I've been talking to the people who run drone-racing tracks and rent out FPV racing quadcopters by the hour. Beginners fly them into gates all day, so they want a ready-to-fly 250 class quad that takes abuse and is quick to mend. Think 4,000 a year. It's a mid-priced product, but spares have to be cheap because they'll buy a lot of them. Propellers must change at trackside in about a minute. Crash damage to one corner should be mended on a bench with hand tools and no soldering. A flat half-metre drop onto turf shouldn't break anything. Dry days only, but expect grass and dust.

The tracks' rules allow 310 mm across the motor diagonal. Ready to fly, with everything on it, keep it under 600 g. It has to sit in a case bay 400 x 350 x 200 mm with propellers and antenna on. I want 311 W rated into the motors and 3.9 N of thrust at each of the four rotors for seconds at a time. It has to use what they already own: three-cell 11.1 V 1300 mAh packs (70 x 34 x 22 mm, T connector), 5 x 3 inch propellers with a 5 mm bore, 48 x 25 x 15 mm receivers and 48 x 23 x 12.5 mm video transmitters with an SMA antenna. The pilot's camera is the usual 32 mm board with an M12 lens. Customers also take home HD footage, so it carries a 40 g action camera, 58 x 35 x 19 mm, and the picture mustn't show propeller buzz.

On making it: we have lathes, mills, routers, a laser and printers here, and regular suppliers for castings, stampings, mouldings, sheet materials, heat treatment, finishing, circuit boards and electronics.

# The design

**Arms that will be broken**

Two loads matter for the frame. In flight each rotor pulls up with 3.9 N. In the half-metre drop, if turf and flex stop the craft in 20 mm, it sees about 25 g on average. At 505 g that is 0.505 × 9.81 × 25 = 124 N, or 31 N a leg. The 20 mm is my assumption. If turf and flex act like a spring, the peak is twice the average.

A one-piece frame is light and simple, but one broken arm then scraps the plate that carries all the electronics. So I use four separate arms, each held by two M3 bolts. A moulded nylon arm would suit the volume, but nylon is about five times less stiff than laminate. For equal stiffness it must be about 1.7 times thicker, and ends up heavier. Carbon laminate is the other candidate, and is much stiffer. It costs more for a part that is bought to be broken, it conducts beside soldered joints, and it screens radio. I choose phenolic laminate: 4 mm for the arms, 1.5 mm for the decks, all routed from sheet. Routing needs no tooling, and lightening windows cost only cutter time, with corner radii of about 1 mm or more.

The arm is 24 mm wide, but its windows leave about 11 mm just outside the deck. There the section modulus is 11 × 4² / 6 = 29 mm³. Thrust gives 3.9 × 82 / 29 = 11 MPa. The drop, with the leg 52.5 mm out from that section, gives 31 × 52.5 / 29 = 56 MPa on average and 112 at such a peak, against roughly 100 MPa for the laminate. Stiffness is the price: with a modulus of 7 GPa the tip rises about 1.8 mm at full thrust, and with 25 g at its end the arm rings near 47 Hz. Whether the flight controller can be tuned round that has to be flown.

The arm roots lie between two decks. The deck edge is 6 mm outboard of the bolts, so thrust pries 3.9 × 83 / 6 = 54 N onto the two bolts, and the drop 31 × 53.5 / 6 = 276 N, which is still light work for M3. Each bolt passes deck and arm into a tapped 5 mm aluminium spacer, glued to the arm's underside, which clamps the arm before the lower plate goes on with lock nuts.

**Lift from a three-cell pack**

The rotors stand 221 mm apart across the craft and 170 mm fore and aft. The 127 mm discs then clear each other by 43 mm, and the diagonal is 279 mm.

A 3.9 N pull from that disc needs 44 W ideally (T^1.5 / √(2ρA)), so about 68 W at 65% efficiency. I expect a 3 inch pitch to need about 20,000 rpm, which makes the torque 68 / 2,094 = 0.032 N·m. A geared motor would add teeth to break and dust to grind them, so the propeller sits directly on a brushless outrunner. At 2,280 rpm/V it would run free at 25,300 rpm, which leaves room for losses. It gives 4.2 mN·m per ampere: 0.029 N·m at its rated 7 A and 0.050 at the 12 A peak. Full thrust needs nearly 8 A, so it is for bursts, as asked. Four motors at 7 A and 11.1 V make 311 W.

I buy the wound stator, magnets and bearings, and turn the base, bell, ring and shaft here, so a bent shaft is a spare of its own. Two 2 × 5 × 2.5 mm bearings sit 9.5 mm apart between centres. A fast flip at 10 rad/s tilts a 3 g propeller's spin with about 0.084 N·m, or 9 N a bearing. A two-blade propeller peaks at twice that, still under the 50 N or so that such a bearing stands. A clip and shim under the lower bearing hold the rotor down, with 0.15 mm of float. Each rotor needs balancing with putty, on a machine that we still lack and must buy before production starts.

The propeller is clamped on an M5 stud by a turned nut. On clockwise rotors the drag would loosen a normal thread, so those studs and nuts are left-handed. Black nuts are left-handed and plain ones right-handed; clockwise propellers are yellow and the others red. The propellers are moulded nylon, two tools for the two hands.

**Three floors for the equipment**

The lower floor is the belly, 9 mm high: arm plus spacer. Four sleeved speed controllers, 6.2 mm high, lie there with the supply splices. The two decks also work as a pair. Two rotors on one side, lifting 110 mm from the middle, put 2 × 3.9 × 110 / 10.5 = 82 N of push and pull into them. The drop, with the legs 83 mm from the middle, puts in 2 × 31 × 83 / 10.5 = 490 N on average.

The 32 mm camera board sets the next floor: 35 mm posts leave it 1.5 mm above and below. The pack lies at the tail on hook-and-loop tape under a strap. The flight controller stands mid-craft on 10 mm nylon pillars. The video transmitter hangs from the top plate, set 4.5 mm to the left, so that the throttle plugs stand beside it with 2.3 mm to spare. The receiver is tied on top. The pilot's camera sits in an upright nose plate, tabbed into both decks.

Three wires from each motor drop through the arm to a keyed plug tied under it. That plug is what makes an arm swap solder-free. Crossing two leads behind the socket reverses the clockwise motors, so all four controllers carry one program. A short after a crash could start a fire, so the plus lead has a 50 A fuse beside the craft's T plug. That is above the motors' peak of 4 × 12 = 48 A and below the 60 A of the plugs.

Thin leads to transmitter, alarm and spare plug run behind a 3 A fuse. Taken round behind the left rear arm, the transmitter's pair would pass about 6 mm outside that rotor's disc in plan. A loose loop could then be cut, and the pilot would lose the picture. So the pair leaves the belly at the waist, 33 mm outside the disc, and is tied down to the deck's edge. The alarm's pair runs inboard of the left rear spacers, so that the arm can be drawn out past it.

**Keeping the buzz out of the footage**

At 1.2 N a rotor the craft hovers at 20,000 × √(1.2 / 3.9) = 11,100 rpm, or 185 Hz. Foam tape under the camera would be too stiff, and a gimbal would not survive the first gate. The camera is strapped to a small tray on four hollow silicone dampers, which I estimate at 1.2 N/mm each. With 43 g on them it bounces near 53 Hz, and under a tenth of the 185 Hz should get through. The dampers are moulded and button into 6.5 mm holes.

**Building and mending**

Posts and pillars go on the centre plate first, because the belly later covers most of their screws. Spacers, motors and legs go on the arms, arms on the plate, then the wired lower plate with eight lock nuts. Flight controller, nose and the finished top deck follow; the action camera, pack and propellers come last. To change an arm, cut its tie, pull its plug, and take out two nuts and two bolts. Loose spacers would stay behind in the belly and have to be lined up again, which is fiddly. So each arm, spares too, comes with its two spacers bonded underneath with epoxy; whether the bond stands the turning of the bolts has to be tested.

**What holds and what doesn't**

- Motor diagonal: met, 279 mm against 310.
- Case bay: met, 348 × 308 × 171 mm against 400 × 350 × 200, with the battery plug hanging behind.
- Mass: 505 g against 600 by estimate; to be weighed.
- Rated power: met, 311 W against the 311 asked.
- Thrust of 3.9 N a rotor: to be tested. It needs more than the rated current.
- Their packs, propellers, receivers, transmitters and cameras: met, all have their places at the brief's sizes. The 34 mm pack has 43 mm between the posts, the 32 mm board 35 mm of height, and the 5 mm bores an M5 stud.
- Half-metre drop: not shown. An average of 56 MPa leaves less than a factor of two, which a springy stop uses up, and a one-legged landing could break an arm. The arm needs a smaller root window or more thickness, then a drop test.
- Flying into gates all day: not shown. The blow on arm and motor has to be worked out, then tested.
- Buzz-free footage: to be tested.
- Propeller change in a minute: to be timed; one nut each.
- Mending a corner without soldering: met for arm and motor, which come off at one plug. Not met if the crash also blows the main fuse, which is soldered in, or burns a speed controller, whose supply leads are soldered too. The fuse needs a plug-in holder, and each controller a plug in its supply pair.
- Dry, dusty use: to be tested. The motors are open for cooling, and only the bearing shields keep grit out.
- Cost and spares: not costed.
- 4,000 a year: not shown. Machine hours for 16,000 arms and motors, plus spares, have to be added up.

There are two more weak spots, and they stay open. The flight supply has no switch, so the T plug is the only hard disconnect; the buyer has to say whether that will do. And the arms' flexibility may limit how sharply the craft can be tuned; if it does, they must be made thicker.

design.py (build123d, millimetres) builds the pieces and their assembly, and ends with product, the parts list, where each made piece names the folder of its shop programs. Its other words: bodies: what moves as one, the first standing still; joins: how the copies of a body hold; joints: a tree, each at 0 in the pose drawn; cables: drawn only; order: each copy with the way it comes from, and how far; show: about six seconds of the product at work; yearly: how many are made in a year; spec: the ratings, loads, sizes and flows of such a product; drives: what moves each axis; tools: tool points with their payload; balances: it walks, flies, swims or balances. Part 1 of 2:

FILE: design.py
"""The nose points to +y."""
import math

from build123d import *


# ---------------------------------------------------------------- frame
DECK_T, ARM_T = 1.5, 4
PILLAR_D, LEG_H, POST_H, SPACER_H = 5, 20, 35, 5
M3, M3_CLEAR, M3_CORE, M2, M2_CLEAR, M2_CORE = 3, 3.2, 2.5, 2, 2.2, 1.6
M3_EASY = 3.4  # the lower plate goes over eight standing bolts at once
ARM_BOLT_L = 18
TAP_DEPTH, CORE_DEPTH, EDGE_BREAK = 6, 7.5, 0.3  # tapped ends of posts and legs
Z_ARM = LEG_H
Z_CENTRE = Z_ARM + ARM_T
Z_FLOOR = Z_CENTRE + DECK_T
Z_TOP = Z_FLOOR + POST_H
Z_ROOF = Z_TOP + DECK_T
Z_BELLY = Z_ARM - SPACER_H
Z_LOWER = Z_BELLY - DECK_T
HALF_W, NOSE_Y, TAIL_Y, TOP_FRONT_Y, TOP_REAR_Y = 28.5, 123, -99, 108.5, -45
EAR = [(HALF_W, 64, 3), (40.5, 39, 2), (HALF_W, 26.5, 3)]  # the widening over an arm's root: x, y, corner radius
POST_X, POST_YS = 24, (102.5, 40, -40)
WINDOW_R, SLOT_W, SLOT_X, WINDOW_HALF, RIB = 1, 3, 21.5, 15, 4
TAB_W, TAB_X, TAB_PLAY, RELIEF_D = 10, 10, 0.2, 1.6
NOSE_H = POST_H - TAB_PLAY  # the posts, not the nose plate, carry the top deck
RELIEF_AT = (4.7, 0.9)
CHEVRON_Y, CHEVRON_PITCH, TOP_SLOT_PITCH = 41.5, 24, 26
CHEVRON = [(0, 1), (14.5, -19), (14.5, -27), (0, -16.5)]
STACK_PITCH, WIDE_STACK_PITCH, ACCESS_D = 30.5, 45, 7  # the two standard flight controller patterns
ROOT_X, ROOT_Y, SWEEP = 29, 49, 24  # middle of an arm's two bolts, and the arm's angle from x
ARM_L, ARM_W, ARM_HEEL, PAD_D, BOLT_PITCH, LEG_AT, CLIP_HOLE_D = 89, 24, 5, 28.5, 14, 59.5, 6
ARM_TRUSS_AT, PAD_ARC_R = 40.5, 11.3
NOSE_W, LENS_HOLE_D, LENS_EAR_X, LENS_EAR_D, CAMERA_PITCH = 42, 25, 13, 6, 28
Z_LENS = Z_FLOOR + POST_H / 2
DAMPER_PITCH, TRAY_Y, DAMPER_NECK_D, DAMPER_D, DAMPER_H, DAMPER_R, LIP_D, LIP_H = 38, 76, 6.5, 10.5, 7, 1.8, 10, 2
# Hollow dampers of 40 Shore A silicone, 1.2 N/mm each: the camera bounces at about 55 Hz, and the rotors hover at 185
DAMPER_WALL, DAMPER_BORE = 0.8, 4.5
TRAY_WAIST = 13.5
Z_TRAY = Z_ROOF + DAMPER_H
CORNERS = {"front left": (-1, 1), "front right": (1, 1), "rear right": (1, -1), "rear left": (-1, -1)}

# ---------------------------------------------------------------- motor, heights above the arm
MOTOR_D, BASE_RIM, FOOT_PITCHES, BIG_FOOT_PITCHES = 23, 2.4, (12, 16), (16, 19)  # 1806 foot on M2, 2204 foot on M3
BASE_T, BASE_PAD_D = 3, 19.6  # the base is thicker inside the ring, for 1.5 diameters of thread
MOTOR_WASHER_D, MOTOR_WASHER_T = 5, 1  # bridges the arm's slot under each motor screw
MOTOR_SCREW_L = MOTOR_WASHER_T + ARM_T + BASE_T
NOTCH_W, NOTCH_FLOOR, NOTCH_CORNER = 7.5, 1, 1.3  # four notches in the rim; the phase wires pass 0.5 clear of the turning ring
NOTCH_R, SIDE_NOTCH_R = 8, 10
BASE_VENT_R, BASE_VENT_W, BASE_VENT_ARC = 7.5, 3, 22
TUBE_D, TUBE_TOP, TUBE_BORE, STATOR_SEAT_D, TUBE_FLAT = 7, 12, 4.2, 8.4, 3.25  # the flat clocks the stator's leads to their notch
SHAFT_D, BEARING_D, BEARING_W, INNER_RING_D, BALL_D = 2, 5, 2.5, 3, 1  # MR52ZZ ball bearing
SEAT_D, JOURNAL_D = BEARING_D - 0.01, SHAFT_D - 0.01  # N7 seats; the ground shaft slides out with the bell
STATOR_D, STATOR_H, TEETH, TOOTH_W, COIL_RISE, GLUE_GAP = 18, 6, 12, 1.3, 1, 0.04
COIL_CLEAR = 1  # from the tips of the motor screws to the coils
STATOR_Z = BASE_T + COIL_CLEAR + COIL_RISE
POLES, AIR_GAP, MAGNET_ARC, MAGNET_TOP = 14, 0.25, 21, 10.7
POCKET_ARC, POCKET_DEPTH = 21.6, 0.6  # a comb on the bell's spigot spaces the magnets
RING_Z, RING_TOP = 3, 11.7
RING_BORE, RING_PRESS, SPIGOT_BORE = 21, 0.07, 19  # the press is twice IT8
SPIGOT_Z = MAGNET_TOP - POCKET_DEPTH
BELL_RIM, CONE_TOP, CONE_D, HUB_D, PROP_Z = 12, 14.8, 11, 10, 15.5
VENTS, VENT_R, VENT_W, VENT_ARC = 5, 7.6, 3.2, 32
SHIM_D, SHIM_T, SHIM_BORE, CEILING_D = 3.2, 0.5, 2.1, 16.5
COLLAR_D, COLLAR_T = 3, 0.5  # the bell is pressed down to the shaft's collar, which stands on the upper bearing
CEILING_Z = TUBE_TOP + COLLAR_T
SHAFT_TOP, SHAFT_END, SHAFT_PRESS, SHAFT_HOLE_TOP, SHAFT_HOLE_CORE = 17.5, -2, 0.02, 18.5, 1.9
CLIP_GROOVE_D, CLIP_GROOVE_W, CLIP_T, LEAD_IN = 1.5, 0.5, 0.4, 0.2  # DIN 6799 1.5
END_FLOAT = 0.15  # of the rotor, set by the shaft's length from collar to groove and not by the press
GROOVE_Z = -SHIM_T - CLIP_T - END_FLOAT
STUD_D, STUD_PITCH, STUD_TOP, THREAD_FROM = 5, 0.8, 26.5, 19  # M5 propeller stud, 5.5 of it in the nut

# ---------------------------------------------------------------- propeller and nut
PROP_HUB_D, PROP_HUB_H, PROP_BORE, HUB_CROWN, BLADE_LAND = 10.5, 5.5, 5.1, 0.08, 0.5
GATE_T, BORE_DRAFT = 1.2, 0.05  # a disc gate across the top of the bore, drilled out after moulding
# radius, width in plan, blade angle, thickness, height of the underside at mid chord
BLADE = [(2.2, 8.4, 23, 2.0, 2.3), (8, 10.6, 26, 1.8, 2.1), (15, 13, 25, 1.6, 1.8), (24, 14.4, 22, 1.4, 1.9),
         (34, 14.4, 18.5, 1.3, 2.3), (44, 13.2, 15.5, 1.2, 2.6), (52, 11.6, 13, 1.1, 2.8), (57.5, 10, 12, 1.1, 2.9),
         (61, 8.2, 11.5, 1.0, 2.9), (62.7, 6.2, 11, 1.0, 2.9), (63.5, 3.8, 11, 0.9, 2.9)]
PROP_ANGLES = {"front left": 53, "front right": 106, "rear right": 75, "rear left": 135}
NUT_H, NUT_D, NUT_FLANGE_D, NUT_FLANGE_H, NUT_WAIST_H, NUT_TIP_D, NUT_OGIVE_R = 13, 9, 11, 1.2, 3.5, 1.2, 14
NUT_SKIRT = [(NUT_FLANGE_D / 2, NUT_FLANGE_H - 0.4), (NUT_D / 2, NUT_FLANGE_H + 0.2)]
TOMMY_D, TOMMY_Z = 1.5, 9.3
NUT_TAP, NUT_CORE_D, NUT_CORE_DEPTH = 8.2, 4.2, 9.4  # 6.2 of full thread behind the tap's lead; the tommy hole crosses beyond it

# ---------------------------------------------------------------- electrics
PIN_PITCH, PIN_W, PIN_H, HEADER_H = 2.54, 0.64, 6, 2.5  # 0.1 inch pin header
CONTACT_GRIP = 0.03  # how far plug contacts and lens caps are drawn into what they grip; they spring further
FC_W, FC_T, FC_CORNER, STANDOFF_H, STANDOFF_AF, STANDOFF_STUD = 36, 1.6, 2.5, 10, 5.5, 6
STANDOFF_TAP, NYLON_SCREW_L = 7.5, 8  # two diameters of thread in nylon
Z_FC = Z_FLOOR + STANDOFF_H
Z_FC_TOP = Z_FC + FC_T
OUTPUTS, HEADER_X, HEADER_Y = 6, 13.2, 3.9
SOCKET_X, SOCKET_Y, SOCKET_SIZE = -15.5, 1, (4.3, 10, 2.9)  # JST SH, 8 poles
PLUG_SIZE = (7.8, 2.5, 14)  # three-pole servo plug
ESC_W, ESC_L, ESC_T, ESC_X, ESC_Y, ESC_LIFT = 20, 25, 1, 14.5, 28, 2.4
ESC_PAD_Y, ESC_PHASE_PITCH, ESC_POWER_X, SLEEVE_T, SLEEVE_H = 10.5, 6, 7, 0.3, 6.2
Z_ESC = Z_BELLY + ESC_LIFT
ESC_SIGNAL_X = 2
CAN_D, CAN_L, CAN_X, CAN_GAP, CAN_PITCH, CAN_LEG = 6.3, 9, -2.3, 2, 2.5, 0.6  # bulk capacitor, lying off each controller's input end
MOTOR_PLUG_W, MOTOR_PLUG_H, MOTOR_PLUG_L, MOTOR_PLUG_AT, MOTOR_PLUG_ACROSS = 9.6, 3, 9, 34, 3  # a white pair under each arm's tie
BULLET_D, BULLET_L, BULLET_YS = 2, 6, (-3.2, 0.4, 3.2)  # the middle pole stands off centre, as the key
Z_MOTOR_PLUG = Z_ARM - MOTOR_PLUG_H / 2
FUSE_D, FUSE_L, FUSE_X, FUSE_Y, Z_FUSE = 3.4, 13, -34.5, 17, 18  # a black sleeve in the thin red lead
MAIN_FUSE_D, MAIN_FUSE_L, MAIN_FUSE_BACK = 6.8, 16, 12  # in the thick red lead, this far behind the craft's T plug
SPLICE_X, SPLICE_Y, SPLICE_SIZE = -28, 6, (6, 16, 4)  # harness joints, taped one on the other in the belly
Z_MINUS = Z_BELLY + SPLICE_SIZE[2] / 2
Z_PLUS = Z_MINUS + SPLICE_SIZE[2]
BATTERY_W, BATTERY_L, BATTERY_H, BATTERY_Y, BATTERY_R, WRAP_T, CELLS, END_CAP = 34, 70, 22, -59, 3, 0.5, 3, (13.5, 7.5)
HOOK_W, LOOP_W, GRIP_L, GRIP_T, GRIP_Y = 36, 28, 50, 1, -52  # hook-and-loop under the pack holds about 100 N against a knock
Z_BATTERY = Z_FLOOR + 2 * GRIP_T
RX_W, RX_L, RX_H, RX_Y, RX_BAY, CHANNELS = 25, 48, 15, 20, 8, 6
VTX_W, VTX_L, VTX_H, VTX_X, VTX_Y = 23, 48, 12.5, -4.5, 24
ANTENNA_Y, ANTENNA_LEAN, SMA_D, SMA_AF, SMA_GRIP, JACK_L = -19.5, 4, 6.35, 8, 4.5, 11  # SMA, 1/4-36
SMA_NUT_Z, SMA_NUT_TOP, BOOT_TOP, STEM_D, NECK_Z, CAP_Z, CAP_D, CAP_TOP = 9, 17.5, 38, 4.7, 92, 100, 35, 116
HD_W, HD_L, HD_H, HD_R, HD_Y, Z_HD, HD_LENS_X = 35, 58, 19, 4, 81.5, 72, -5.5
ALARM_W, ALARM_L, ALARM_X, ALARM_Y, TAPE_T = 23, 22, -18, -93, 1
TIE_T, TIE_W, TIE_HEAD, STRAP_W, STRAP_T = 1, 2.5, (4.5, 4.5, 3.5), 13, 1.2
ARM_TIES = {"front left": 28, "front right": 30, "rear right": 38, "rear left": 31}
NOSE_TIE_ZS, VTX_TIE_YS, RX_TIE_Y, ESC_TIE_Y, LEAD_TIE_Y, BATTERY_STRAP_Y, HD_STRAP_Y = (30.5, 53), (0, 29), 19, 24, -66, -74, 77
WAIST_TIE_Y = -9.5  # through the centre plate's side slot
Z_RX = Z_ROOF + TIE_T
Z_VTX = Z_TOP - VTX_H
Z_SMA = Z_VTX + VTX_H / 2
ELBOW_REACH = VTX_Y - VTX_L / 2 - JACK_L + SMA_GRIP - ANTENNA_Y
CAMERA_BACK = -7  # rear face of the nose camera's board, from the middle of the nose plate
JST_L = 14  # JST RCY plug
POLE_X, CUP_D, CUP_L, BOOT_D, BOOT_L = 3.2, 3.6, 3, 4.3, 9  # solder cups of the T plugs, and the heat-shrink over them
BLADE_SIZE = (4, 1.6, 15.5)
POLES_OF_T = [Location((POLE_X, 0, 0), (0, 0, 90)), Location((-POLE_X, 0, 0))]  # the bar of the T is plus, its stem minus
# Plugs that hang on their leads: where the leads enter, across the poles, and toward the mouth
BATTERY_PLUG = Plane((-14, -149, 15), x_dir=(0.8, -0.2, -0.5), z_dir=(-0.55, -0.45, -0.7))
CRAFT_PLUG = Plane((24, -111, 11), x_dir=(1, -0.06, 0.3), z_dir=(0, -1, -0.2))
BALANCE_PLUG = Plane((-11.5, -118, 35), x_dir=(1, 0, 0.3), z_dir=(0, -1, 0))
SPARE_PLUG = Plane((-34, -12, 22.5), x_dir=(0.5, 0, 0.8), z_dir=(-0.8, 0.45, 0.5))
VIDEO_PLUG = Plane((-11, 50, 30), x_dir=(0, 0.7, -0.7), z_dir=(0, 0.7, 0.7))

UP = (Align.CENTER, Align.CENTER, Align.MIN)
DOWN = (Align.CENTER, Align.CENTER, Align.MAX)
CUT = Mode.SUBTRACT


# ---------------------------------------------------------------- shared shapes
def rounded(points, radius=0):
    """A face through corners (x, y) or (x, y, radius of their own)."""
    with BuildSketch(mode=Mode.PRIVATE) as sketch:
        with BuildLine():
            Polyline([p[:2] for p in points], close=True)
        make_face()
        for x, y, *own in points:
            if r := own[0] if own else radius:
                fillet(sketch.vertices().sort_by_distance((x, y, 0))[0], r)
    face = sketch.sketch.face()
    return face if face.normal_at().Z > 0 else -face


def both_sides(half):
    """The right half of an outline, and its mirror image."""
    return half + [(-x, *rest) for x, *rest in reversed(half) if x]


def flipped(points):
    return [(x, -y, *rest) for x, y, *rest in reversed(points)]


def truss(y, half_w, half_l):
    """Four triangular windows that leave a cross of ribs."""
    diagonal = math.hypot(half_w, half_l)
    dx, dy = RIB / 2 * diagonal / half_l, RIB / 2 * diagonal / half_w
    ends = [[(0, y + s * dy), (half_w - dx, y + s * half_l), (dx - half_w, y + s * half_l)] for s in (1, -1)]
    sides = [[(s * dx, y), (s * half_w, y + half_l - dy), (s * half_w, y - half_l + dy)] for s in (1, -1)]
    return [rounded(corners, WINDOW_R) for corners in ends + sides]


def side_slots(y, length):
    with BuildSketch(mode=Mode.PRIVATE) as sketch:
        with Locations((SLOT_X, y), (-SLOT_X, y)):
            SlotOverall(length, SLOT_W, rotation=90)
    return sketch.sketch


def tab_slots():
    """Two slots for the nose plate's tabs, with drilled corner reliefs."""
    with BuildSketch(mode=Mode.PRIVATE) as sketch:
        with Locations((TAB_X, POST_YS[0]), (-TAB_X, POST_YS[0])):
            SlotOverall(TAB_W + 2 * TAB_PLAY, DECK_T + TAB_PLAY)
            with GridLocations(2 * RELIEF_AT[0], 2 * RELIEF_AT[1], 2, 2):
                Circle(RELIEF_D / 2)
    return sketch.sketch


def arc_slots(radius, width, arc, count, first=0):
    with BuildSketch(mode=Mode.PRIVATE) as sketch:
        for k in range(count):
            with BuildLine(mode=Mode.PRIVATE) as path:
                CenterArc((0, 0), radius, first + k * 360 / count - arc / 2, arc)
            SlotArc(path.edge(), width)
    return sketch.sketch


def turned(profile, radius=0):
    """The solid that a profile of (radius, height) corners sweeps about z."""
    with BuildPart(mode=Mode.PRIVATE) as part:
        with BuildSketch(Plane.XZ):
            add(rounded(profile, radius))
        revolve(axis=Axis.Z)
    return part.part


def drill_point(d):
    return d / 2 / math.tan(math.radians(59))


def tapped_hole(d, depth, core_d, core_depth):
    """A blind thread from z = 0 upward, with the drilled hole beyond it."""
    return turned([(0, 0), (d / 2, 0), (d / 2, depth), (core_d / 2, depth), (core_d / 2, core_depth), (0, core_depth + drill_point(core_d))])


def on_arm(corner, along, across=0, z=0):
    """A point given from the middle of an arm's bolts; across points away from the craft's waist."""
    (sx, sy), c, s = CORNERS[corner], math.cos(math.radians(SWEEP)), math.sin(math.radians(SWEEP))
    return sx * (ROOT_X + along * c - across * s), sy * (ROOT_Y + along * s + across * c), z


def arm_place(corner, along, z):
    sx, sy = CORNERS[corner]
    return Location(on_arm(corner, along, 0, z), (0, 0, 90 - sx * (90 - sy * SWEEP)))


POSTS = [(s * POST_X, y) for y in POST_YS for s in (-1, 1)]
BOLTS = [on_arm(corner, 0, s * BOLT_PITCH / 2)[:2] for corner in CORNERS for s in (-1, 1)]
STANDOFFS = [(sx * STACK_PITCH / 2, sy * STACK_PITCH / 2) for sx, sy in CORNERS.values()]
DAMPERS = [(sx * DAMPER_PITCH / 2, TRAY_Y + sy * DAMPER_PITCH / 2) for sx, sy in CORNERS.values()]
MOTOR_SCREWS = [(s * FOOT_PITCHES[0] / 2, 0) for s in (-1, 1)] + [(0, s * FOOT_PITCHES[1] / 2) for s in (-1, 1)]
OUTPUT_YS = [HEADER_Y + ((OUTPUTS - 1) / 2 - k) * PIN_PITCH for k in range(OUTPUTS)]
CHANNEL_XS = [(k - (CHANNELS - 1) / 2) * PIN_PITCH for k in range(CHANNELS)]
NOSE_RELIEFS = [(sx * (TAB_X + s * (TAB_W + RELIEF_D) / 2), sy * NOSE_H / 2) for sx, sy in CORNERS.values() for s in (-1, 1)]


# ---------------------------------------------------------------- frame
def make_centre_plate():
    with BuildPart() as part:
        with BuildSketch():
            add(rounded(both_sides([(HALF_W, NOSE_Y, 5), *EAR, *flipped(EAR), (HALF_W, TAIL_Y, 5)])))
            add(truss(70, WINDOW_HALF, 22) + truss(-48.5, WINDOW_HALF, 22), mode=CUT)
            add([side_slots(79, 24), side_slots(0, 25), side_slots(-76, 27), tab_slots()], mode=CUT)
            with Locations((0, 34), (0, -85)):
                RectangleRounded(2 * WINDOW_HALF, 16, 2, mode=CUT)
            with Locations((0, 110)):
                SlotOverall(17, SLOT_W, rotation=90, mode=CUT)
            SlotOverall(19, SLOT_W, mode=CUT)
            vent = [(0, 16), (10, 6), (-10, 6)]
            add([rounded(vent, WINDOW_R), rounded(flipped(vent), WINDOW_R)], mode=CUT)
            with PolarLocations((WIDE_STACK_PITCH - 2) / math.sqrt(2), 4, 45):
                SlotCenterToCenter(2.8, M3_CLEAR, mode=CUT)
            with Locations(POSTS + BOLTS + STANDOFFS):
                Circle(M3_CLEAR / 2, mode=CUT)
        extrude(amount=DECK_T)
    return part.part


def make_lower_plate():
    end = [(10, 59.5, 5), *EAR]
    with BuildPart() as part:
        with BuildSketch():
            add(rounded(both_sides(end + flipped(end))))
            for sx, sy in CORNERS.values():
                add(rounded([(sx * x, sy * y) for x, y in ((4, 3), (19, 10), (19, 40), (4, 33))], WINDOW_R), mode=CUT)
            for s in (-1, 1):
                add(rounded([(0, s * 40), (17, s * 50), (-17, s * 50)], WINDOW_R), mode=CUT)
                add(rounded([(s * 10, 0), (s * 23, 6.5), (s * 23, -6.5)], WINDOW_R), mode=CUT)
            with Locations(BOLTS):
                Circle(M3_EASY / 2, mode=CUT)
            with GridLocations(0, WIDE_STACK_PITCH, 1, 2):
                Circle(M3_CLEAR / 2, mode=CUT)
            with GridLocations(WIDE_STACK_PITCH, WIDE_STACK_PITCH, 2, 2):
                Circle(M3_CLEAR / 2, mode=CUT)
            with Locations(POSTS[2:]):  # key holes under the posts' screws
                Circle(ACCESS_D / 2, mode=CUT)
        extrude(amount=DECK_T)
    return part.part


def make_top_plate():
    with BuildPart() as part:
        with BuildSketch():
            add(rounded(both_sides([(HALF_W, TOP_FRONT_Y, 5), (HALF_W, TOP_REAR_Y, 5), (20, TOP_REAR_Y, 4), (12, -41, 4)])))
            add(truss(73, 12.5, 20), mode=CUT)
            add([side_slots(TRAY_Y, 23), tab_slots()], mode=CUT)
            for k in range(3):
                add(side_slots((k - 1) * TOP_SLOT_PITCH, 20), mode=CUT)
                with Locations((0, CHEVRON_Y - k * CHEVRON_PITCH)):
                    add(rounded(both_sides(CHEVRON), WINDOW_R), mode=CUT)
            with Locations((10, 45), (-10, 45)):
                RectangleRounded(9, 8, 2, mode=CUT)
            with Locations(POSTS):
                Circle(M3_CLEAR / 2, mode=CUT)
            with Locations(DAMPERS):
                Circle(DAMPER_NECK_D / 2, mode=CUT)
        extrude(amount=DECK_T)
    return part.part


def make_arm():
    """Along +x from the middle of its two bolts."""
    with BuildPart() as part:
        with BuildSketch() as sketch:
            add(rounded([(-ARM_HEEL, -ARM_W / 2, 2), (ARM_L, -ARM_W / 2), (ARM_L, ARM_W / 2), (-ARM_HEEL, ARM_W / 2, 2)]))
            with Locations((ARM_L, 0)):
                Circle(PAD_D / 2)
            fillet([v for v in sketch.vertices() if ARM_L - PAD_D / 2 < v.X < ARM_L], 6)
            for narrow, wide in ((16.5, 7), (65, 75)):
                add(rounded([(narrow, -4.5), (wide, -6.5), (wide, 6.5), (narrow, 4.5)], WINDOW_R), mode=CUT)
            for way in (-1, 1):
                for s in (-1, 1):
                    add(rounded([(ARM_TRUSS_AT + way * u, s * v) for u, v in ((2, 2.5), (21, 7), (21, 9.5), (2, 9.5))], WINDOW_R), mode=CUT)
            for tip, foot in ((34, 21), (44, 55.5)):
                add(rounded([(tip, 0), (foot, 3.5), (foot, -3.5)], WINDOW_R), mode=CUT)
            with Locations((0, BOLT_PITCH / 2), (0, -BOLT_PITCH / 2), (LEG_AT, 0)):
                Circle(M3_CLEAR / 2, mode=CUT)
            Circle(2, mode=CUT)
            with Locations((ARM_L, 0)):
                Circle(CLIP_HOLE_D / 2, mode=CUT)
                add(arc_slots(PAD_ARC_R, 1.8, 30, 4), mode=CUT)
                for (near, far), width, first in ((FOOT_PITCHES, M2_CLEAR, 0), (BIG_FOOT_PITCHES, M3_CLEAR, 45)):
                    with PolarLocations((near + far) / 4, 4, first):
                        SlotCenterToCenter((far - near) / 2, width, mode=CUT)
        extrude(amount=ARM_T)
    return part.part


def make_nose_plate():
    with BuildPart() as part:
        with BuildSketch() as sketch:
            RectangleRounded(NOSE_W, NOSE_H, 1)
            with Locations((TAB_X, 0), (-TAB_X, 0)):
                Rectangle(TAB_W, POST_H + 2 * DECK_T)
            with Locations(NOSE_RELIEFS):
                Circle(RELIEF_D / 2, mode=CUT)
            Circle(LENS_HOLE_D / 2, mode=CUT)
            with Locations((LENS_EAR_X, 0), (-LENS_EAR_X, 0)):
                Circle(LENS_EAR_D / 2, mode=CUT)
            fillet([v for v in sketch.vertices() if 1 < abs(v.Y) < LENS_EAR_D], 1.5)
            with PolarLocations((CAMERA_PITCH - 1) / math.sqrt(2), 4, 45):  # M2 slots for a 32 mm board camera
                SlotCenterToCenter(2.4, M2_CLEAR, mode=CUT)
        extrude(amount=DECK_T)
    return part.part


def make_camera_tray():
    ear = DAMPER_PITCH / 2
    quarter = [(12, ear + 3, 3), (ear - 2, ear + 5, 3), (ear + 5, ear + 5, 4.8), (ear + 5, ear - 2.5, 4), (TRAY_WAIST, 7.5, 2)]
    with BuildPart() as part:
        with BuildSketch():
            add(rounded(both_sides(quarter + flipped(quarter))))
            for s in (-1, 1):
                add(rounded([(0, s * 3), (13, s * 17.5), (-13, s * 17.5)], WINDOW_R), mode=CUT)
                add(rounded([(s * 3, 0), (s * 10, 7.5), (s * 10, -7.5)], WINDOW_R), mode=CUT)
            with GridLocations(DAMPER_PITCH, DAMPER_PITCH, 2, 2):
                Circle(DAMPER_NECK_D / 2, mode=CUT)
        extrude(amount=DECK_T)
    return part.part


def tapped_pillar(height):
    with BuildPart() as part:
        Cylinder(PILLAR_D / 2, height, align=UP)
        chamfer(part.edges().filter_by(GeomType.CIRCLE), EDGE_BREAK)
        with Locations(Location(), Location((0, 0, height), (180, 0, 0))):
            add(tapped_hole(M3, TAP_DEPTH, M3_CORE, CORE_DEPTH), mode=CUT)
    return part.part


def make_post():
    return tapped_pillar(POST_H)


def make_leg():
    return tapped_pillar(LEG_H)


def make_spacer():
    """Tapped through, so that it clamps its arm before the lower plate goes on"""
    with BuildPart() as part:
        Cylinder(PILLAR_D / 2, SPACER_H, align=UP)
        chamfer(part.edges().filter_by(GeomType.CIRCLE), LEAD_IN)
        Hole(M3 / 2)
    return part.part


def damper_core(beyond=0):
    end, bore = DAMPER_H / 2 + DECK_T + LIP_H + beyond, DAMPER_BORE / 2
    shoulder = DAMPER_H / 2 - DAMPER_WALL
    half = [(0, end), (bore, end), (bore, shoulder, DAMPER_WALL), (DAMPER_D / 2 - DAMPER_WALL, shoulder, DAMPER_R - DAMPER_WALL)]
    return turned(half + flipped(half))


def damper_skin():
    groove = DAMPER_H / 2 + DECK_T
    half = [(0, groove + LIP_H), (LIP_D / 2, groove + LIP_H, 1.1), (LIP_D / 2, groove, 0.5), (DAMPER_NECK_D / 2, groove),
            (DAMPER_NECK_D / 2, DAMPER_H / 2), (DAMPER_D / 2, DAMPER_H / 2, DAMPER_R)]
    return turned(half + flipped(half))


def make_damper():
    with BuildPart() as part:
        add(damper_skin())
        add(damper_core(), mode=CUT)
    return part.part


# ---------------------------------------------------------------- motor
BASE_OUTSIDE = [(MOTOR_D / 2, BASE_RIM), (BASE_PAD_D / 2, BASE_RIM), (BASE_PAD_D / 2, BASE_T), (STATOR_SEAT_D / 2, BASE_T), (STATOR_SEAT_D / 2, STATOR_Z),
                (TUBE_D / 2, STATOR_Z), (TUBE_D / 2, TUBE_TOP - EDGE_BREAK)]


def make_motor_base():
    r, seat = MOTOR_D / 2, SEAT_D / 2
    with BuildPart() as part:
        add(turned([(seat + LEAD_IN, 0), (r - EDGE_BREAK, 0), (r, EDGE_BREAK), *BASE_OUTSIDE, (TUBE_D / 2 - EDGE_BREAK, TUBE_TOP), (seat + LEAD_IN, TUBE_TOP),
                    (seat, TUBE_TOP - LEAD_IN), (seat, TUBE_TOP - BEARING_W), (TUBE_BORE / 2, TUBE_TOP - BEARING_W), (TUBE_BORE / 2, BEARING_W), (seat, BEARING_W), (seat, LEAD_IN)]))
        with BuildSketch():
            add(arc_slots(BASE_VENT_R, BASE_VENT_W, BASE_VENT_ARC, 4, 45))
            with Locations(MOTOR_SCREWS):
                Circle(M2 / 2)
        extrude(amount=BASE_T, mode=CUT)
        with BuildSketch(Plane.XY.offset(NOTCH_FLOOR)):  # ways for the phase wires and the cooling air
            for radius, first in ((NOTCH_R, 0), (SIDE_NOTCH_R, 90)):
                with PolarLocations(radius + NOTCH_W / 2, 2, first):
                    RectangleRounded(NOTCH_W, NOTCH_W, NOTCH_CORNER)
        extrude(amount=BASE_T - NOTCH_FLOOR, mode=CUT)
        with Locations((TUBE_FLAT, 0, STATOR_Z)):
            Box(TUBE_D, TUBE_D, TUBE_TOP, align=(Align.MIN, Align.CENTER, Align.MIN), mode=CUT)
    return part.part


BELL_OUTSIDE = [(STUD_D / 2 - 0.5, STUD_TOP), (STUD_D / 2, STUD_TOP - 0.5), (STUD_D / 2, PROP_Z), (HUB_D / 2, PROP_Z), (HUB_D / 2, CONE_TOP),
                (CONE_D / 2, CONE_TOP), (MOTOR_D / 2, BELL_RIM), (MOTOR_D / 2, RING_TOP)]
BELL_SPIGOT = [((RING_BORE + RING_PRESS) / 2 - LEAD_IN, SPIGOT_Z), ((RING_BORE + RING_PRESS) / 2, MAGNET_TOP), ((RING_BORE + RING_PRESS) / 2, RING_TOP)]
BELL_INSIDE = [(SPIGOT_BORE / 2, SPIGOT_Z), (SPIGOT_BORE / 2, RING_TOP), (CEILING_D / 2, CEILING_Z)]


def magnet_pocket():
    """A sector that reaches past both sides of the spigot, so that the cutter leaves no corner in it."""
    slope = math.tan(math.radians(POCKET_ARC / 2))
    return rounded(flipped(side := [(x, x * slope) for x in (MOTOR_D / 2 + 0.5, CEILING_D / 2 - 0.5)]) + side)


def make_bell():
    """The vented top of the rotor with the propeller stud. Right and left differ only in the hand of the thread."""
    hole = [(SHAFT_D / 2 + LEAD_IN, CEILING_Z), (SHAFT_D / 2, CEILING_Z + LEAD_IN), (SHAFT_D / 2, SHAFT_HOLE_TOP - 0.5), (SHAFT_HOLE_CORE / 2, SHAFT_HOLE_TOP - 0.5),
            (SHAFT_HOLE_CORE / 2, SHAFT_HOLE_TOP), (0, SHAFT_HOLE_TOP + drill_point(SHAFT_HOLE_CORE))]
    with BuildPart() as part:
        add(turned([(0, STUD_TOP), *BELL_OUTSIDE, *BELL_SPIGOT[::-1], *BELL_INSIDE, *hole]))
        with BuildSketch():
            add(arc_slots(VENT_R, VENT_W, VENT_ARC, VENTS))
        extrude(amount=PROP_Z, mode=CUT)
        with BuildSketch(Plane.XY.offset(SPIGOT_Z)):
            with PolarLocations(0, POLES):
                add(magnet_pocket())
        extrude(amount=POCKET_DEPTH, mode=CUT)
    return part.part


def make_flux_ring():
    r, bore = MOTOR_D / 2, RING_BORE / 2
    return turned([(bore, RING_Z), (r - LEAD_IN, RING_Z), (r, RING_Z + LEAD_IN), (r, RING_TOP), (bore + LEAD_IN, RING_TOP), (bore, RING_TOP - LEAD_IN)])


def make_motor_shaft():
    r, head, groove, collar = JOURNAL_D / 2, (SHAFT_D + SHAFT_PRESS) / 2, CLIP_GROOVE_D / 2, COLLAR_D / 2
    return turned([(0, SHAFT_END), (r - LEAD_IN, SHAFT_END), (r, SHAFT_END + LEAD_IN), (r, GROOVE_Z), (groove, GROOVE_Z), (groove, GROOVE_Z + CLIP_GROOVE_W),
                   (r, GROOVE_Z + CLIP_GROOVE_W), (r, TUBE_TOP), (collar, TUBE_TOP), (collar, CEILING_Z), (head, CEILING_Z), (head, SHAFT_TOP - LEAD_IN),
                   (head - LEAD_IN, SHAFT_TOP), (0, SHAFT_TOP)])


def ring(outside, bore, height):
    with BuildPart() as part:
        Cylinder(outside / 2, height, align=UP)
        Hole(bore / 2)
    return part.part


def make_bearing_inner_ring():
    with BuildPart() as part:
        add(ring(INNER_RING_D, SHAFT_D, BEARING_W))
        with Locations((0, 0, (BEARING_W - BALL_D) / 2)):
            add(ring(INNER_RING_D + BALL_D, SHAFT_D, BALL_D))
    return part.part


def make_bearing_outer_ring():
    with BuildPart() as part:
        add(ring(BEARING_D, INNER_RING_D + 0.3, BEARING_W))
        with Locations((0, 0, BEARING_W / 2)):
            Cylinder((INNER_RING_D + BALL_D) / 2 + 0.02, BALL_D + 0.04, mode=CUT)
    return part.part


def make_shim():
    return ring(SHIM_D, SHIM_BORE, SHIM_T)


def make_shaft_clip():
    with BuildPart() as part:
        with BuildSketch():
            Circle(2)
            Circle(CLIP_GROOVE_D / 2, mode=CUT)
            add(rounded([(0, -0.64), (2, -0.9), (2, 0.9), (0, 0.64)]), mode=CUT)
        extrude(amount=CLIP_T)
    return part.part


def make_stator_core():
    with BuildPart() as part:
        with BuildSketch():
            Circle(STATOR_D / 2)
            Circle(STATOR_D / 2 - 0.6, mode=CUT)
            with PolarLocations(STATOR_D / 2, TEETH, 180 / TEETH):  # slot openings
                Rectangle(2, 1.1, mode=CUT)
            with PolarLocations(STATOR_D / 2 - 2.6, TEETH):
                Rectangle(4.6, TOOTH_W)
            Circle(4.6)
            Circle((TUBE_D + GLUE_GAP) / 2, mode=CUT)
            with Locations((TUBE_FLAT + GLUE_GAP, 0)):  # the flat of its bore, opposite the leads
                Rectangle(0.5, TUBE_D / 2, align=(Align.MIN, Align.CENTER))
        extrude(amount=STATOR_H)
    return part.part


def make_stator_winding():
    """Twelve coils, and the links that join them into three phases."""
    with BuildPart() as part:
        for k in range(TEETH):
            out = Vector(1, 0, 0).rotate(Axis.Z, k * 360 / TEETH)
            tooth = Plane((0, 0, STATOR_H / 2), x_dir=(-out.Y, out.X, 0), z_dir=out)
            for radius, width in ((4.8, 2.3), (8.1, 3.8)):
                with BuildSketch(tooth.offset(radius)):
                    RectangleRounded(width, STATOR_H + 2 * COIL_RISE, 1)
            loft()
            with BuildSketch(tooth):
                Rectangle(TOOTH_W, STATOR_H)
            extrude(amount=STATOR_D / 2, mode=CUT)
        with Locations((0, 0, STATOR_H + 0.2)):
            add(ring(10.6, 9.2, 0.6))
    return part.part


def make_magnet():
    with BuildPart() as part:
        with BuildSketch(Plane.XZ.rotated((0, 0, -MAGNET_ARC / 2))):
            with Locations((STATOR_D / 2 + AIR_GAP, 0)):
                Rectangle((RING_BORE - GLUE_GAP - STATOR_D) / 2 - AIR_GAP, STATOR_H, align=Align.MIN)
        revolve(axis=Axis.Z, revolution_arc=MAGNET_ARC)
    return part.part


# ---------------------------------------------------------------- propeller and nut
def blade_section(radius, width, angle, thick, z, hand):
    """A flat-bottomed aerofoil. hand 1 leads with +y, and so turns anticlockwise."""
    def point(chord, lift):
        y = (0.5 - chord) * width
        return radius, hand * y, z + y * math.tan(math.radians(angle)) + lift
    crest = [(0, 0), (0.12, 0.65), (0.35, 1), (0.7, 0.68), (1, 0)]
    with BuildLine(mode=Mode.PRIVATE) as line:
        Polyline(point(1, BLADE_LAND), point(1, 0), point(0, 0), point(0, BLADE_LAND))
        Spline([point(chord, BLADE_LAND + share * (thick - BLADE_LAND)) for chord, share in crest])
    return Face(Wire(line.edges()))


def propeller_blank(hand):
    r = PROP_HUB_D / 2
    with BuildPart() as blade:
        loft([blade_section(*row, hand) for row in BLADE])
    with BuildPart() as part:
        add(turned([(0, 0), (r - HUB_CROWN, 0), (r, PROP_HUB_H / 2), (r - HUB_CROWN, PROP_HUB_H), (0, PROP_HUB_H)]))
        with PolarLocations(0, 2):
            add(blade.part)
    return part.part


def propeller_bore():
    """The moulded part of the bore for an M5 stud, up to the gate; it widens downward, for draft."""
    return turned([(0, 0), (PROP_BORE / 2 + BORE_DRAFT, 0), (PROP_BORE / 2, PROP_HUB_H - GATE_T), (0, PROP_HUB_H - GATE_T)])


def make_propeller(hand):
    with BuildPart() as part:
        add(propeller_blank(hand))
        add(propeller_bore(), mode=CUT)
        with Locations((0, 0, PROP_HUB_H)):
            Cylinder(PROP_BORE / 2, GATE_T, align=DOWN, mode=CUT)
    return part.part


def make_prop_nut():
    with BuildPart() as part:
        with BuildSketch(Plane.XZ):
            with BuildLine():
                Polyline((NUT_TIP_D / 2, NUT_H), (0, NUT_H), (0, 0), (NUT_FLANGE_D / 2, 0), *NUT_SKIRT, (NUT_D / 2, NUT_WAIST_H))
                RadiusArc((NUT_D / 2, NUT_WAIST_H), (NUT_TIP_D / 2, NUT_H), -NUT_OGIVE_R)
            make_face()
        revolve(axis=Axis.Z)
        add(tapped_hole(STUD_D, NUT_TAP, NUT_CORE_D, NUT_CORE_DEPTH), mode=CUT)
        with Locations((0, 0, TOMMY_Z)):
            Cylinder(TOMMY_D / 2, NUT_D, rotation=(0, 90, 0), mode=CUT)
    return part.part


# ---------------------------------------------------------------- boards and plugs
def make_flight_controller():
    with BuildPart() as part:
        with BuildSketch():
            RectangleRounded(FC_W, FC_W, FC_CORNER)
            with Locations(STANDOFFS):
                Circle(M3_CLEAR / 2, mode=CUT)
        extrude(amount=FC_T)
    return part.part


def make_speed_controller():
    """Supply and signal come in at -y; the three phases leave at +y."""
    with BuildPart() as part:
        with BuildSketch():
            RectangleRounded(ESC_W, ESC_L, 1)
        extrude(amount=ESC_T)
    return part.part


def make_controller_sleeve():
    with BuildPart() as part:
        with BuildSketch(Plane.XZ):
            add(room := rounded(both_sides([(ESC_W / 2 - 0.4, SLEEVE_H - SLEEVE_T, 0.8), (ESC_W / 2, ESC_LIFT + ESC_T), (ESC_W / 2, ESC_LIFT), (ESC_W / 2 - 0.4, SLEEVE_T, 0.8)])))
            offset(amount=SLEEVE_T)
            add(room, mode=CUT)
        extrude(amount=ESC_L / 2 + 0.5, both=True)
    return part.part


def make_bulk_capacitor():
    """From the end of its can, on the lower plate. The legs are cranked up to their pads on the speed controller."""
    axis, pad, toe = CAN_D / 2, ESC_LIFT + ESC_T, CAN_GAP + 2.5
    with BuildPart() as part:
        with BuildSketch(Plane.XZ):
            with Locations((0, axis)):
                Circle(CAN_D / 2)
        extrude(amount=CAN_L)
        fillet(part.edges().filter_by(GeomType.CIRCLE), 0.5)
        under = [(0, axis - CAN_LEG / 2), (0.5, axis - CAN_LEG / 2), (CAN_GAP - 0.5, pad), (toe, pad)]
        for s in (-1, 1):
            with BuildSketch(Plane.YZ.offset(s * CAN_PITCH / 2)):
                add(rounded(under + [(y, z + CAN_LEG) for y, z in reversed(under)]))
            extrude(amount=CAN_LEG / 2, both=True)
    return part.part


def motor_plug_housing(way):
    """From the face where plug and socket meet, along x."""
    with BuildPart(mode=Mode.PRIVATE) as part:
        with BuildSketch(Plane.YZ):
            SlotOverall(MOTOR_PLUG_W, MOTOR_PLUG_H)
        extrude(amount=way * MOTOR_PLUG_L)
    return part.part


def make_motor_plug():
    with BuildPart() as part:
        add(motor_plug_housing(1))
        with BuildSketch(Plane.YZ):
            with Locations([(y, 0) for y in BULLET_YS]):
                Circle((BULLET_D + CONTACT_GRIP) / 2)
        extrude(amount=-BULLET_L)
        chamfer(part.edges().group_by(Axis.X)[0], EDGE_BREAK)
    return part.part


def make_motor_socket():
    with BuildPart() as part:
        add(motor_plug_housing(-1))
        with BuildSketch(Plane.YZ):
            with Locations([(y, 0) for y in BULLET_YS]):
                Circle(BULLET_D / 2)
        extrude(amount=-BULLET_L - 0.5, mode=CUT)
    return part.part


def make_output_header():
    with BuildPart() as part:
        Box(3 * PIN_PITCH, OUTPUTS * PIN_PITCH, HEADER_H, align=UP)
        with GridLocations(PIN_PITCH, PIN_PITCH, 3, OUTPUTS):
            Box(PIN_W, PIN_W, HEADER_H, align=UP, mode=CUT)
    return part.part


def make_header_pin():
    """Without the tail that is soldered through the board"""
    with BuildPart() as part:
        Box(PIN_W, PIN_W, HEADER_H + PIN_H, align=UP)
    return part.part


def make_servo_plug():
    with BuildPart() as part:
        Box(*PLUG_SIZE, align=UP)
        chamfer(part.edges().filter_by(Axis.Z).group_by(Axis.Y)[0], 0.5)  # the key
        with GridLocations(PIN_PITCH, 0, 3, 1):
            Box(PIN_W - CONTACT_GRIP, PIN_W - CONTACT_GRIP, PIN_H + 0.5, align=UP, mode=CUT)
    return part.part


def make_loom_socket():
    """Its mouth faces -x."""
    x, y, z = SOCKET_SIZE
    with BuildPart() as part:
        Box(x, y, z, align=UP)
        with Locations((-1, 0, z / 2)):
            Box(x - 1, y - 1.2, z - 1, mode=CUT)
    return part.part


def make_loom_plug():
    x, y, z = SOCKET_SIZE
    with BuildPart() as part:
        with Locations((-1, 0, z / 2)):
            Box(x - 1, y - 1.2 + CONTACT_GRIP, z - 1 + CONTACT_GRIP)
        with Locations((-x / 2 - 0.75, 0, z / 2)):
            Box(1.5, y, z - 0.2)
    return part.part


def make_standoff():
    with BuildPart() as part:
        with BuildSketch():
            RegularPolygon(STANDOFF_AF / 2, 6, major_radius=False)
        extrude(amount=STANDOFF_H)
        Cylinder(M3 / 2, STANDOFF_H + STANDOFF_STUD, align=UP)
        Cylinder(M3 / 2, STANDOFF_TAP, align=UP, mode=CUT)
    return part.part


def make_splice():
    x, y, z = SPLICE_SIZE
    with BuildPart() as part:
        with BuildSketch(Plane.XZ):
            SlotOverall(x, z)
        extrude(amount=-y)
    return part.part


def t_body(length):
    """The housing of a T connector, with its grip ribs."""
    with BuildPart(mode=Mode.PRIVATE) as part:
        with BuildSketch():
            RectangleRounded(13.5, 7.5, 1)
        extrude(amount=length)
        with Locations([(s * 6.75, 0, z) for s in (-1, 1) for z in (2, 4, 6)]):
            Box(0.6, 8, 0.8, mode=CUT)
    return part.part


def make_plug_blade():
    with BuildPart() as part:
        Box(*BLADE_SIZE, align=UP)
        Cylinder(CUP_D / 2, CUP_L, align=DOWN)
    return part.part


def make_battery_plug():
    with BuildPart() as part:
        add(t_body(13))
        with Locations(POLES_OF_T):
            Cylinder(CUP_D / 2, CUP_L, align=DOWN)
            with Locations((0, 0, 5)):
                Box(*BLADE_SIZE, align=UP, mode=CUT)
    return part.part


def make_craft_plug():
    with BuildPart() as part:
        add(t_body(8))
        with Locations(POLES_OF_T):
            Box(*BLADE_SIZE, align=UP, mode=CUT)
    return part.part


def make_fuse():
    with BuildPart() as part:
        with BuildSketch(Plane.XZ):
            Circle(FUSE_D / 2)
        extrude(amount=-FUSE_L)
        chamfer(part.edges().filter_by(GeomType.CIRCLE), 0.5)
    return part.part


def make_main_fuse():
    """Back along its lead, from the end nearer the plug."""
    with BuildPart() as part:
        Cylinder(MAIN_FUSE_D / 2, MAIN_FUSE_L, align=DOWN)
        chamfer(part.edges().filter_by(GeomType.CIRCLE), 0.5)
    return part.part


def make_balance_plug():
    """JST XH, four poles on 2.5 mm."""
    with BuildPart() as part:
        Box(12.3, 4.2, 7.5, align=UP)
        Box(13, 5.6, 1, align=UP)
        with Locations((0, 2.3, 0)):
            with GridLocations(7, 0, 2, 1):
                Box(0.9, 1, 6.5, align=UP)
        with Locations((0, 0, 7.5)):
            with GridLocations(2.5, 0, 4, 1):
                Box(1, 1, 4, align=DOWN, mode=CUT)
    return part.part


def make_red_socket():
    with BuildPart() as part:
        with BuildSketch():
            RectangleRounded(7, 4.2, 0.6)
        extrude(amount=JST_L)
        with Locations((0, 0, JST_L)):
            Box(5.4, 2.8, 6, align=DOWN, mode=CUT)
    return part.part


def make_red_plug():
    with BuildPart() as part:
        with Locations((0, 0, JST_L)):
            Box(5.4 + CONTACT_GRIP, 2.8 + CONTACT_GRIP, 6, align=DOWN)
            Box(6.4, 3.8, 8, align=UP)
    return part.part


# ---------------------------------------------------------------- battery, radio and cameras
def make_battery_wrap():
    with BuildPart() as part:
        Box(BATTERY_W, BATTERY_L, BATTERY_H)
        fillet(part.edges(), BATTERY_R)
        with BuildSketch(Plane.XZ):
            RectangleRounded(BATTERY_W - 2 * WRAP_T, BATTERY_H - 2 * WRAP_T, BATTERY_R - WRAP_T)
        extrude(amount=BATTERY_L / 2 - BATTERY_R, both=True, mode=CUT)
        with BuildSketch(Plane.XZ):
            Ellipse(*END_CAP)
        extrude(amount=BATTERY_L, both=True, mode=CUT)
    return part.part


def make_battery_cells():
    cell_t = (BATTERY_H - 2 * WRAP_T) / CELLS
    with BuildPart() as part:
        with BuildSketch(Plane.XZ):
            with GridLocations(0, cell_t, 1, CELLS):
                RectangleRounded(BATTERY_W - 2 * WRAP_T, cell_t, BATTERY_R - WRAP_T)
        extrude(amount=BATTERY_L / 2 - BATTERY_R, both=True)
    return part.part


def make_battery_cap():
    with BuildPart() as part:
        with BuildSketch(Plane.XZ.offset(BATTERY_L / 2 - BATTERY_R)):
            Ellipse(*END_CAP)
        with BuildSketch(Plane.XZ.offset(BATTERY_L / 2 - 0.5)):
            Ellipse(*(r - 1 for r in END_CAP))
        loft()
    return part.part


def grip_tape(width):
    with BuildPart() as part:
        with BuildSketch():
            RectangleRounded(width, GRIP_L, 2)
        extrude(amount=GRIP_T)
    return part.part

def make_receiver():
    with BuildPart() as part:
        Box(RX_W, RX_L, RX_H, align=UP)
        fillet(part.edges().filter_by(Axis.Z), 1)
        chamfer(part.edges().group_by(Axis.Z)[-1], 0.5)
        with BuildSketch(Plane.XY.offset(RX_H - 3.8)):  # the lid's seam
            Rectangle(RX_W + 1, RX_L + 1)
            RectangleRounded(RX_W - 0.6, RX_L - 0.6, 0.7, mode=CUT)
        extrude(amount=0.3, mode=CUT)
        with Locations((0, 0, RX_H - 1.8)):  # the lid's catches
            with GridLocations(RX_W, 30, 2, 2):
                Box(1, 4, 1.2, mode=CUT)
        with Locations((-5, -RX_L / 2, RX_H - 3)):  # telemetry port
            Box(8, 5, 3, mode=CUT)
        with Locations((0, RX_L / 2, RX_H / 2)):  # plug bay
            Box(8 * PIN_PITCH + 0.4, 2 * RX_BAY, PLUG_SIZE[0] + 0.4, mode=CUT)
        with BuildSketch(Plane.XZ.offset(RX_BAY - RX_L / 2)):
            with Locations((0, RX_H / 2)):
                with GridLocations(PIN_PITCH, PIN_PITCH, 8, 3):
                    Rectangle(PIN_W, PIN_W)
        extrude(amount=-PIN_H)
    return part.part


def make_transmitter_sleeve():
    with BuildPart() as part:
        with BuildSketch(Plane.XZ):
            RectangleRounded(VTX_W, VTX_H, 1.5)
            RectangleRounded(VTX_W - 2 * SLEEVE_T, VTX_H - 2 * SLEEVE_T, 1.5 - SLEEVE_T, mode=CUT)
        extrude(amount=VTX_L / 2 + 1.5, both=True)
    return part.part


def make_transmitter_board():
    with BuildPart() as part:
        Box(VTX_W - 2 * SLEEVE_T, VTX_L, 1.6)
        with Locations((0, -2, 0)):
            Box(18, 36, VTX_H / 2 - SLEEVE_T, align=UP)
        with Locations((-5, VTX_L / 2 - 2, 0), (5, VTX_L / 2 - 2, 0)):  # supply and camera plugs
            Box(8, 9, 5, align=DOWN)
    return part.part


def make_transmitter_can():
    with BuildPart() as part:
        with Locations((0, -4, -0.8)):
            Box(19, 28, VTX_H / 2 - SLEEVE_T - 0.8, align=DOWN)
        chamfer(part.edges().group_by(Axis.Z)[0], 0.5)
    return part.part


def sma_nut(length):
    with BuildPart(mode=Mode.PRIVATE) as part:
        with BuildSketch():
            RegularPolygon(SMA_AF / 2, 6, major_radius=False)
        extrude(amount=length)
        add(turned([(0, 0), (SMA_AF / 2 - 0.1, 0), (SMA_AF / 2 + 0.8, 0.9), (SMA_AF / 2 + 0.8, length - 0.9), (SMA_AF / 2 - 0.1, length), (0, length)]), mode=Mode.INTERSECT)
        Cylinder(SMA_D / 2, SMA_GRIP, align=UP, mode=CUT)
    return part.part


def make_transmitter_jack():
    """Along +z from the end of the board."""
    with BuildPart() as part:
        Box(8, 8, 1.5, align=UP)
        Cylinder(SMA_D / 2, JACK_L, align=UP)
    return part.part


def make_elbow():
    """Its nut faces +y and its jack +z."""
    with BuildPart() as part:
        Box(7.5, 8.5, 7.5)
        chamfer(part.edges(), 0.6)
        Cylinder(SMA_D / 2, SMA_NUT_Z + SMA_GRIP, align=UP)
        with Locations(Plane.XZ.offset(-ELBOW_REACH)):
            add(sma_nut(7.5))
            with Locations((0, 0, 7.5)):
                Cylinder(2.7, ELBOW_REACH - 7.5, align=UP)
    return part.part


def make_antenna_nut():
    return sma_nut(SMA_NUT_TOP - SMA_NUT_Z)


def make_antenna_boot():
    return turned([(STEM_D / 2, SMA_NUT_TOP), (3.3, SMA_NUT_TOP), (3.3, 29.5), (2.8, 30.5), (3.1, 32), (2.8, 33.5), (2.8, BOOT_TOP), (STEM_D / 2, BOOT_TOP)])


def make_antenna_stem():
    return turned([(0, SMA_NUT_TOP), (STEM_D / 2, SMA_NUT_TOP), (STEM_D / 2, CAP_Z + 3), (0, CAP_Z + 3)])


def make_antenna_base():
    r = CAP_D / 2
    return turned([(STEM_D / 2, NECK_Z), (3.3, NECK_Z), (3.5, CAP_Z, 4), (r - 0.8, CAP_Z + 0.6, 2), (r, CAP_Z + 4), (r - 1, CAP_Z + 4), (r - 2, CAP_Z + 2), (STEM_D / 2, CAP_Z + 2)])


def make_antenna_cap():
    r = CAP_D / 2
    return turned([(r - 1, CAP_Z + 4), (r, CAP_Z + 4), (r - 0.2, CAP_Z + 7, 6), (r - 3, CAP_TOP, 4.5), (6.5, CAP_TOP), (6, CAP_TOP - 0.5), (0.7, CAP_TOP - 0.5),
                   (0, CAP_TOP - 0.8), (0, CAP_TOP - 1.4), (r - 3.8, CAP_TOP - 1.4, 3.5), (r - 1.2, CAP_Z + 7, 5)])


def make_antenna_lobes():
    """Four skew wire lobes on the end of the coaxial stem"""
    with BuildPart() as part:
        Cylinder(STEM_D / 2, 1.5, align=UP)
        Cylinder(1.3, 6.5, align=UP)
        with PolarLocations(7, 4):
            with Locations(Location((0, 0, 5), (45, 0, 0))):
                add(ring(13.4, 12, 0.7))
    return part.part


def hd_heat_plate():
    return rounded([(-13.5, -7), (6.5, -7), (5, -16, 6), (-12, -16, 6)], 1)


def make_hd_camera():
    with BuildPart() as part:
        Box(HD_W, HD_L, HD_H)
        fillet(part.edges(), HD_R)
        with BuildSketch(Plane.XY.offset(-1)):  # seam of the two shells
            Rectangle(HD_W + 1, HD_L + 1)
            RectangleRounded(HD_W - 0.8, HD_L - 0.8, HD_R - 0.4, mode=CUT)
        extrude(amount=0.4, mode=CUT)
        with Locations(Plane((HD_LENS_X, HD_L / 2, 0), z_dir=(0, 1, 0))):
            add(turned([(0, -HD_R), (9.3, -HD_R), (9.3, 2.5, 0.8), (8.2, 2.5), (8.2, 9.5, 0.5), (6.5, 9.5), (4, 8), (0, 8.8)]))
        with BuildSketch(Plane.XY.offset(HD_H / 2)):
            with Locations((9, 11.5)):  # three buttons
                with GridLocations(0, 10, 1, 3):
                    Circle(3.7)
                    Circle(2.9, mode=CUT)
            with Locations((-10.5, 12.5)):  # microphone
                Circle(0.9)
            add(hd_heat_plate())
        extrude(amount=-0.6, mode=CUT)
        with Locations((-8, -HD_L / 2, 2)):  # mini USB
            Box(7.7, 10, 3.9, mode=CUT)
        with Locations((6, -HD_L / 2, 3)):  # micro SD
            Box(11.5, 6, 1.4, mode=CUT)
        with BuildSketch(Plane.XZ.offset(-HD_L / 2)):  # status lamp beside the lens
            with Locations((6, 3)):
                Circle(0.7)
        extrude(amount=1, mode=CUT)
        with Locations((0, 0, 2 - HD_H / 2)):  # the catches of the lower shell
            with GridLocations(HD_W, 44, 2, 2):
                Box(3, 1.5, 1.5, mode=CUT)
    return part.part


def make_hd_heat_plate():
    with BuildPart() as part:
        with BuildSketch(Plane.XY.offset(HD_H / 2)):
            add(hd_heat_plate())
        extrude(amount=-0.6)
    return part.part


def lens_cap(bore, outside, length):
    r, grip = outside / 2, bore / 2 - CONTACT_GRIP
    return turned([(grip, 0), (r, 0), (r, length, 0.7), (r - 1.3, length), (r - 1.5, length - 0.4), (0, length - 0.4), (0, length - 1.5), (grip, length - 1.5)])


def make_camera_board():
    """The nose camera looks along +z from the middle of the nose plate."""
    with BuildPart() as part:
        with BuildSketch(Plane.XY.offset(CAMERA_BACK)):
            RectangleRounded(32, 32, 3)  # standard 32 mm camera board
            with GridLocations(CAMERA_PITCH, CAMERA_PITCH, 2, 2):
                Circle(M2_CLEAR / 2, mode=CUT)
        extrude(amount=1.6)
        with BuildSketch(Plane.XY.offset(CAMERA_BACK)):
            Rectangle(9, 9)
            with Locations((11, 0), (-11, 0)):
                Rectangle(4, 10)
        extrude(amount=-3)
    return part.part


def make_camera_lens():
    """Holder, knurled lock ring and M12 lens."""
    with BuildPart() as part:
        with BuildSketch(Plane.XY.offset(CAMERA_BACK + 1.6)):
            RectangleRounded(33, 23, 8)
        extrude(amount=-DECK_T / 2 - CAMERA_BACK - 1.6)
        with BuildSketch(Plane.XY.offset(-DECK_T / 2)):
            Circle(LENS_HOLE_D / 2 - TAB_PLAY)
            with Locations((LENS_EAR_X, 0), (-LENS_EAR_X, 0)):
                Circle(LENS_EAR_D / 2 - TAB_PLAY)
        extrude(amount=DECK_T - 0.4)
        add(turned([(0, 0), (8.2, 0), (8, 6), (6, 6), (6, 11), (7, 11), (7, 18.5), (5.5, 18.5), (3, 17.3), (0, 18)]))
        with BuildSketch(Plane.XY.offset(6)):
            Circle(8.2)
            with PolarLocations(8.4, 24):
                Circle(0.7, mode=CUT)
        extrude(amount=2.5)
    return part.part


def make_alarm_board():
    with BuildPart() as part:
        Box(ALARM_W, ALARM_L, 2, align=DOWN)
    return part.part


def make_alarm_display():
    with BuildPart() as part:
        with Locations((0, -ALARM_L / 2 + 7, -2)):
            Box(ALARM_W, 14, 6, align=DOWN)
        with Locations((0, -ALARM_L / 2, -8)):
            with GridLocations(ALARM_W / 3, 0, 2, 1):
                Box(0.8, 2, 6, mode=CUT)
        with Locations((0, 6.5, -2)):  # sounder
            Cylinder(4, 5, align=DOWN)
    return part.part


def make_alarm_tape():
    with BuildPart() as part:
        Box(12, 14, TAPE_T, align=DOWN)
    return part.part


# ---------------------------------------------------------------- ties and straps, as drawn tight
def band(inside, thick, width, heads=()):
    """A loop round the corners inside, in the xy plane. heads: (x, y, angle of the cut tail)."""
    with BuildPart() as part:
        with BuildSketch():
            add(hole := rounded(inside))
            offset(amount=thick)
            add(hole, mode=CUT)
        extrude(amount=width / 2, both=True)
        for x, y, angle in heads:
            with Locations(Location((x, y, 0), (0, 0, angle))):
                Box(TIE_HEAD[2], *TIE_HEAD[:2], align=(Align.MIN, Align.CENTER, Align.CENTER))
                Box(TIE_HEAD[2] + 3.5, thick, width, align=(Align.MIN, Align.CENTER, Align.CENTER))
    return part.part


def make_arm_tie():
    """Round the arm and the motor's plug."""
    r, inner, outer = MOTOR_PLUG_H / 2, MOTOR_PLUG_ACROSS - MOTOR_PLUG_W / 2, MOTOR_PLUG_ACROSS + MOTOR_PLUG_W / 2
    return band([(ARM_W / 2, ARM_T), (ARM_W / 2, 0), (outer - 0.6, -MOTOR_PLUG_H, r), (inner + 1, -MOTOR_PLUG_H, r), (-ARM_W / 2, 0), (-ARM_W / 2, ARM_T)],
                TIE_T, TIE_W, [(8, -MOTOR_PLUG_H, -82)])


def make_nose_tie():
    r = PILLAR_D / 2
    return band(both_sides([(POST_X + r, r, r), (POST_X + r, -1.7, r), (16, CAMERA_BACK)]), TIE_T, TIE_W, [(POST_X + r + 0.3, 0, 0)])


def make_transmitter_tie():
    x = SLOT_X - SLOT_W / 2
    right, left = VTX_X + VTX_W / 2, VTX_X - VTX_W / 2
    return band([(x, Z_ROOF), (x, Z_TOP), (right, Z_VTX + 3), (right, Z_VTX, 1.5), (left, Z_VTX, 1.5), (left, Z_VTX + 3), (-x, Z_TOP), (-x, Z_ROOF)],
                TIE_T, TIE_W, [(-x - 0.3, Z_ROOF + 2.4, 180)])


def make_receiver_tie():
    top = Z_RX + RX_H
    return band([(RX_W / 2, top), (HALF_W, Z_ROOF), (HALF_W, Z_TOP), (VTX_X + VTX_W / 2, Z_VTX), (VTX_X - VTX_W / 2, Z_VTX), (-HALF_W, Z_TOP), (-HALF_W, Z_ROOF), (-RX_W / 2, top)],
                TIE_T, TIE_W, [(17, top - 4, 45), (HALF_W - 0.7, Z_ROOF + 1.4, 45), (-23.5, Z_VTX + 7, -135)])


def make_belly_tie():
    return band(both_sides([(ESC_X + ESC_W / 2 + SLEEVE_T, Z_BELLY + SLEEVE_H), (HALF_W, Z_BELLY), (HALF_W, Z_LOWER)]), TIE_T, TIE_W, [(-22, Z_LOWER - 0.3, -90)])
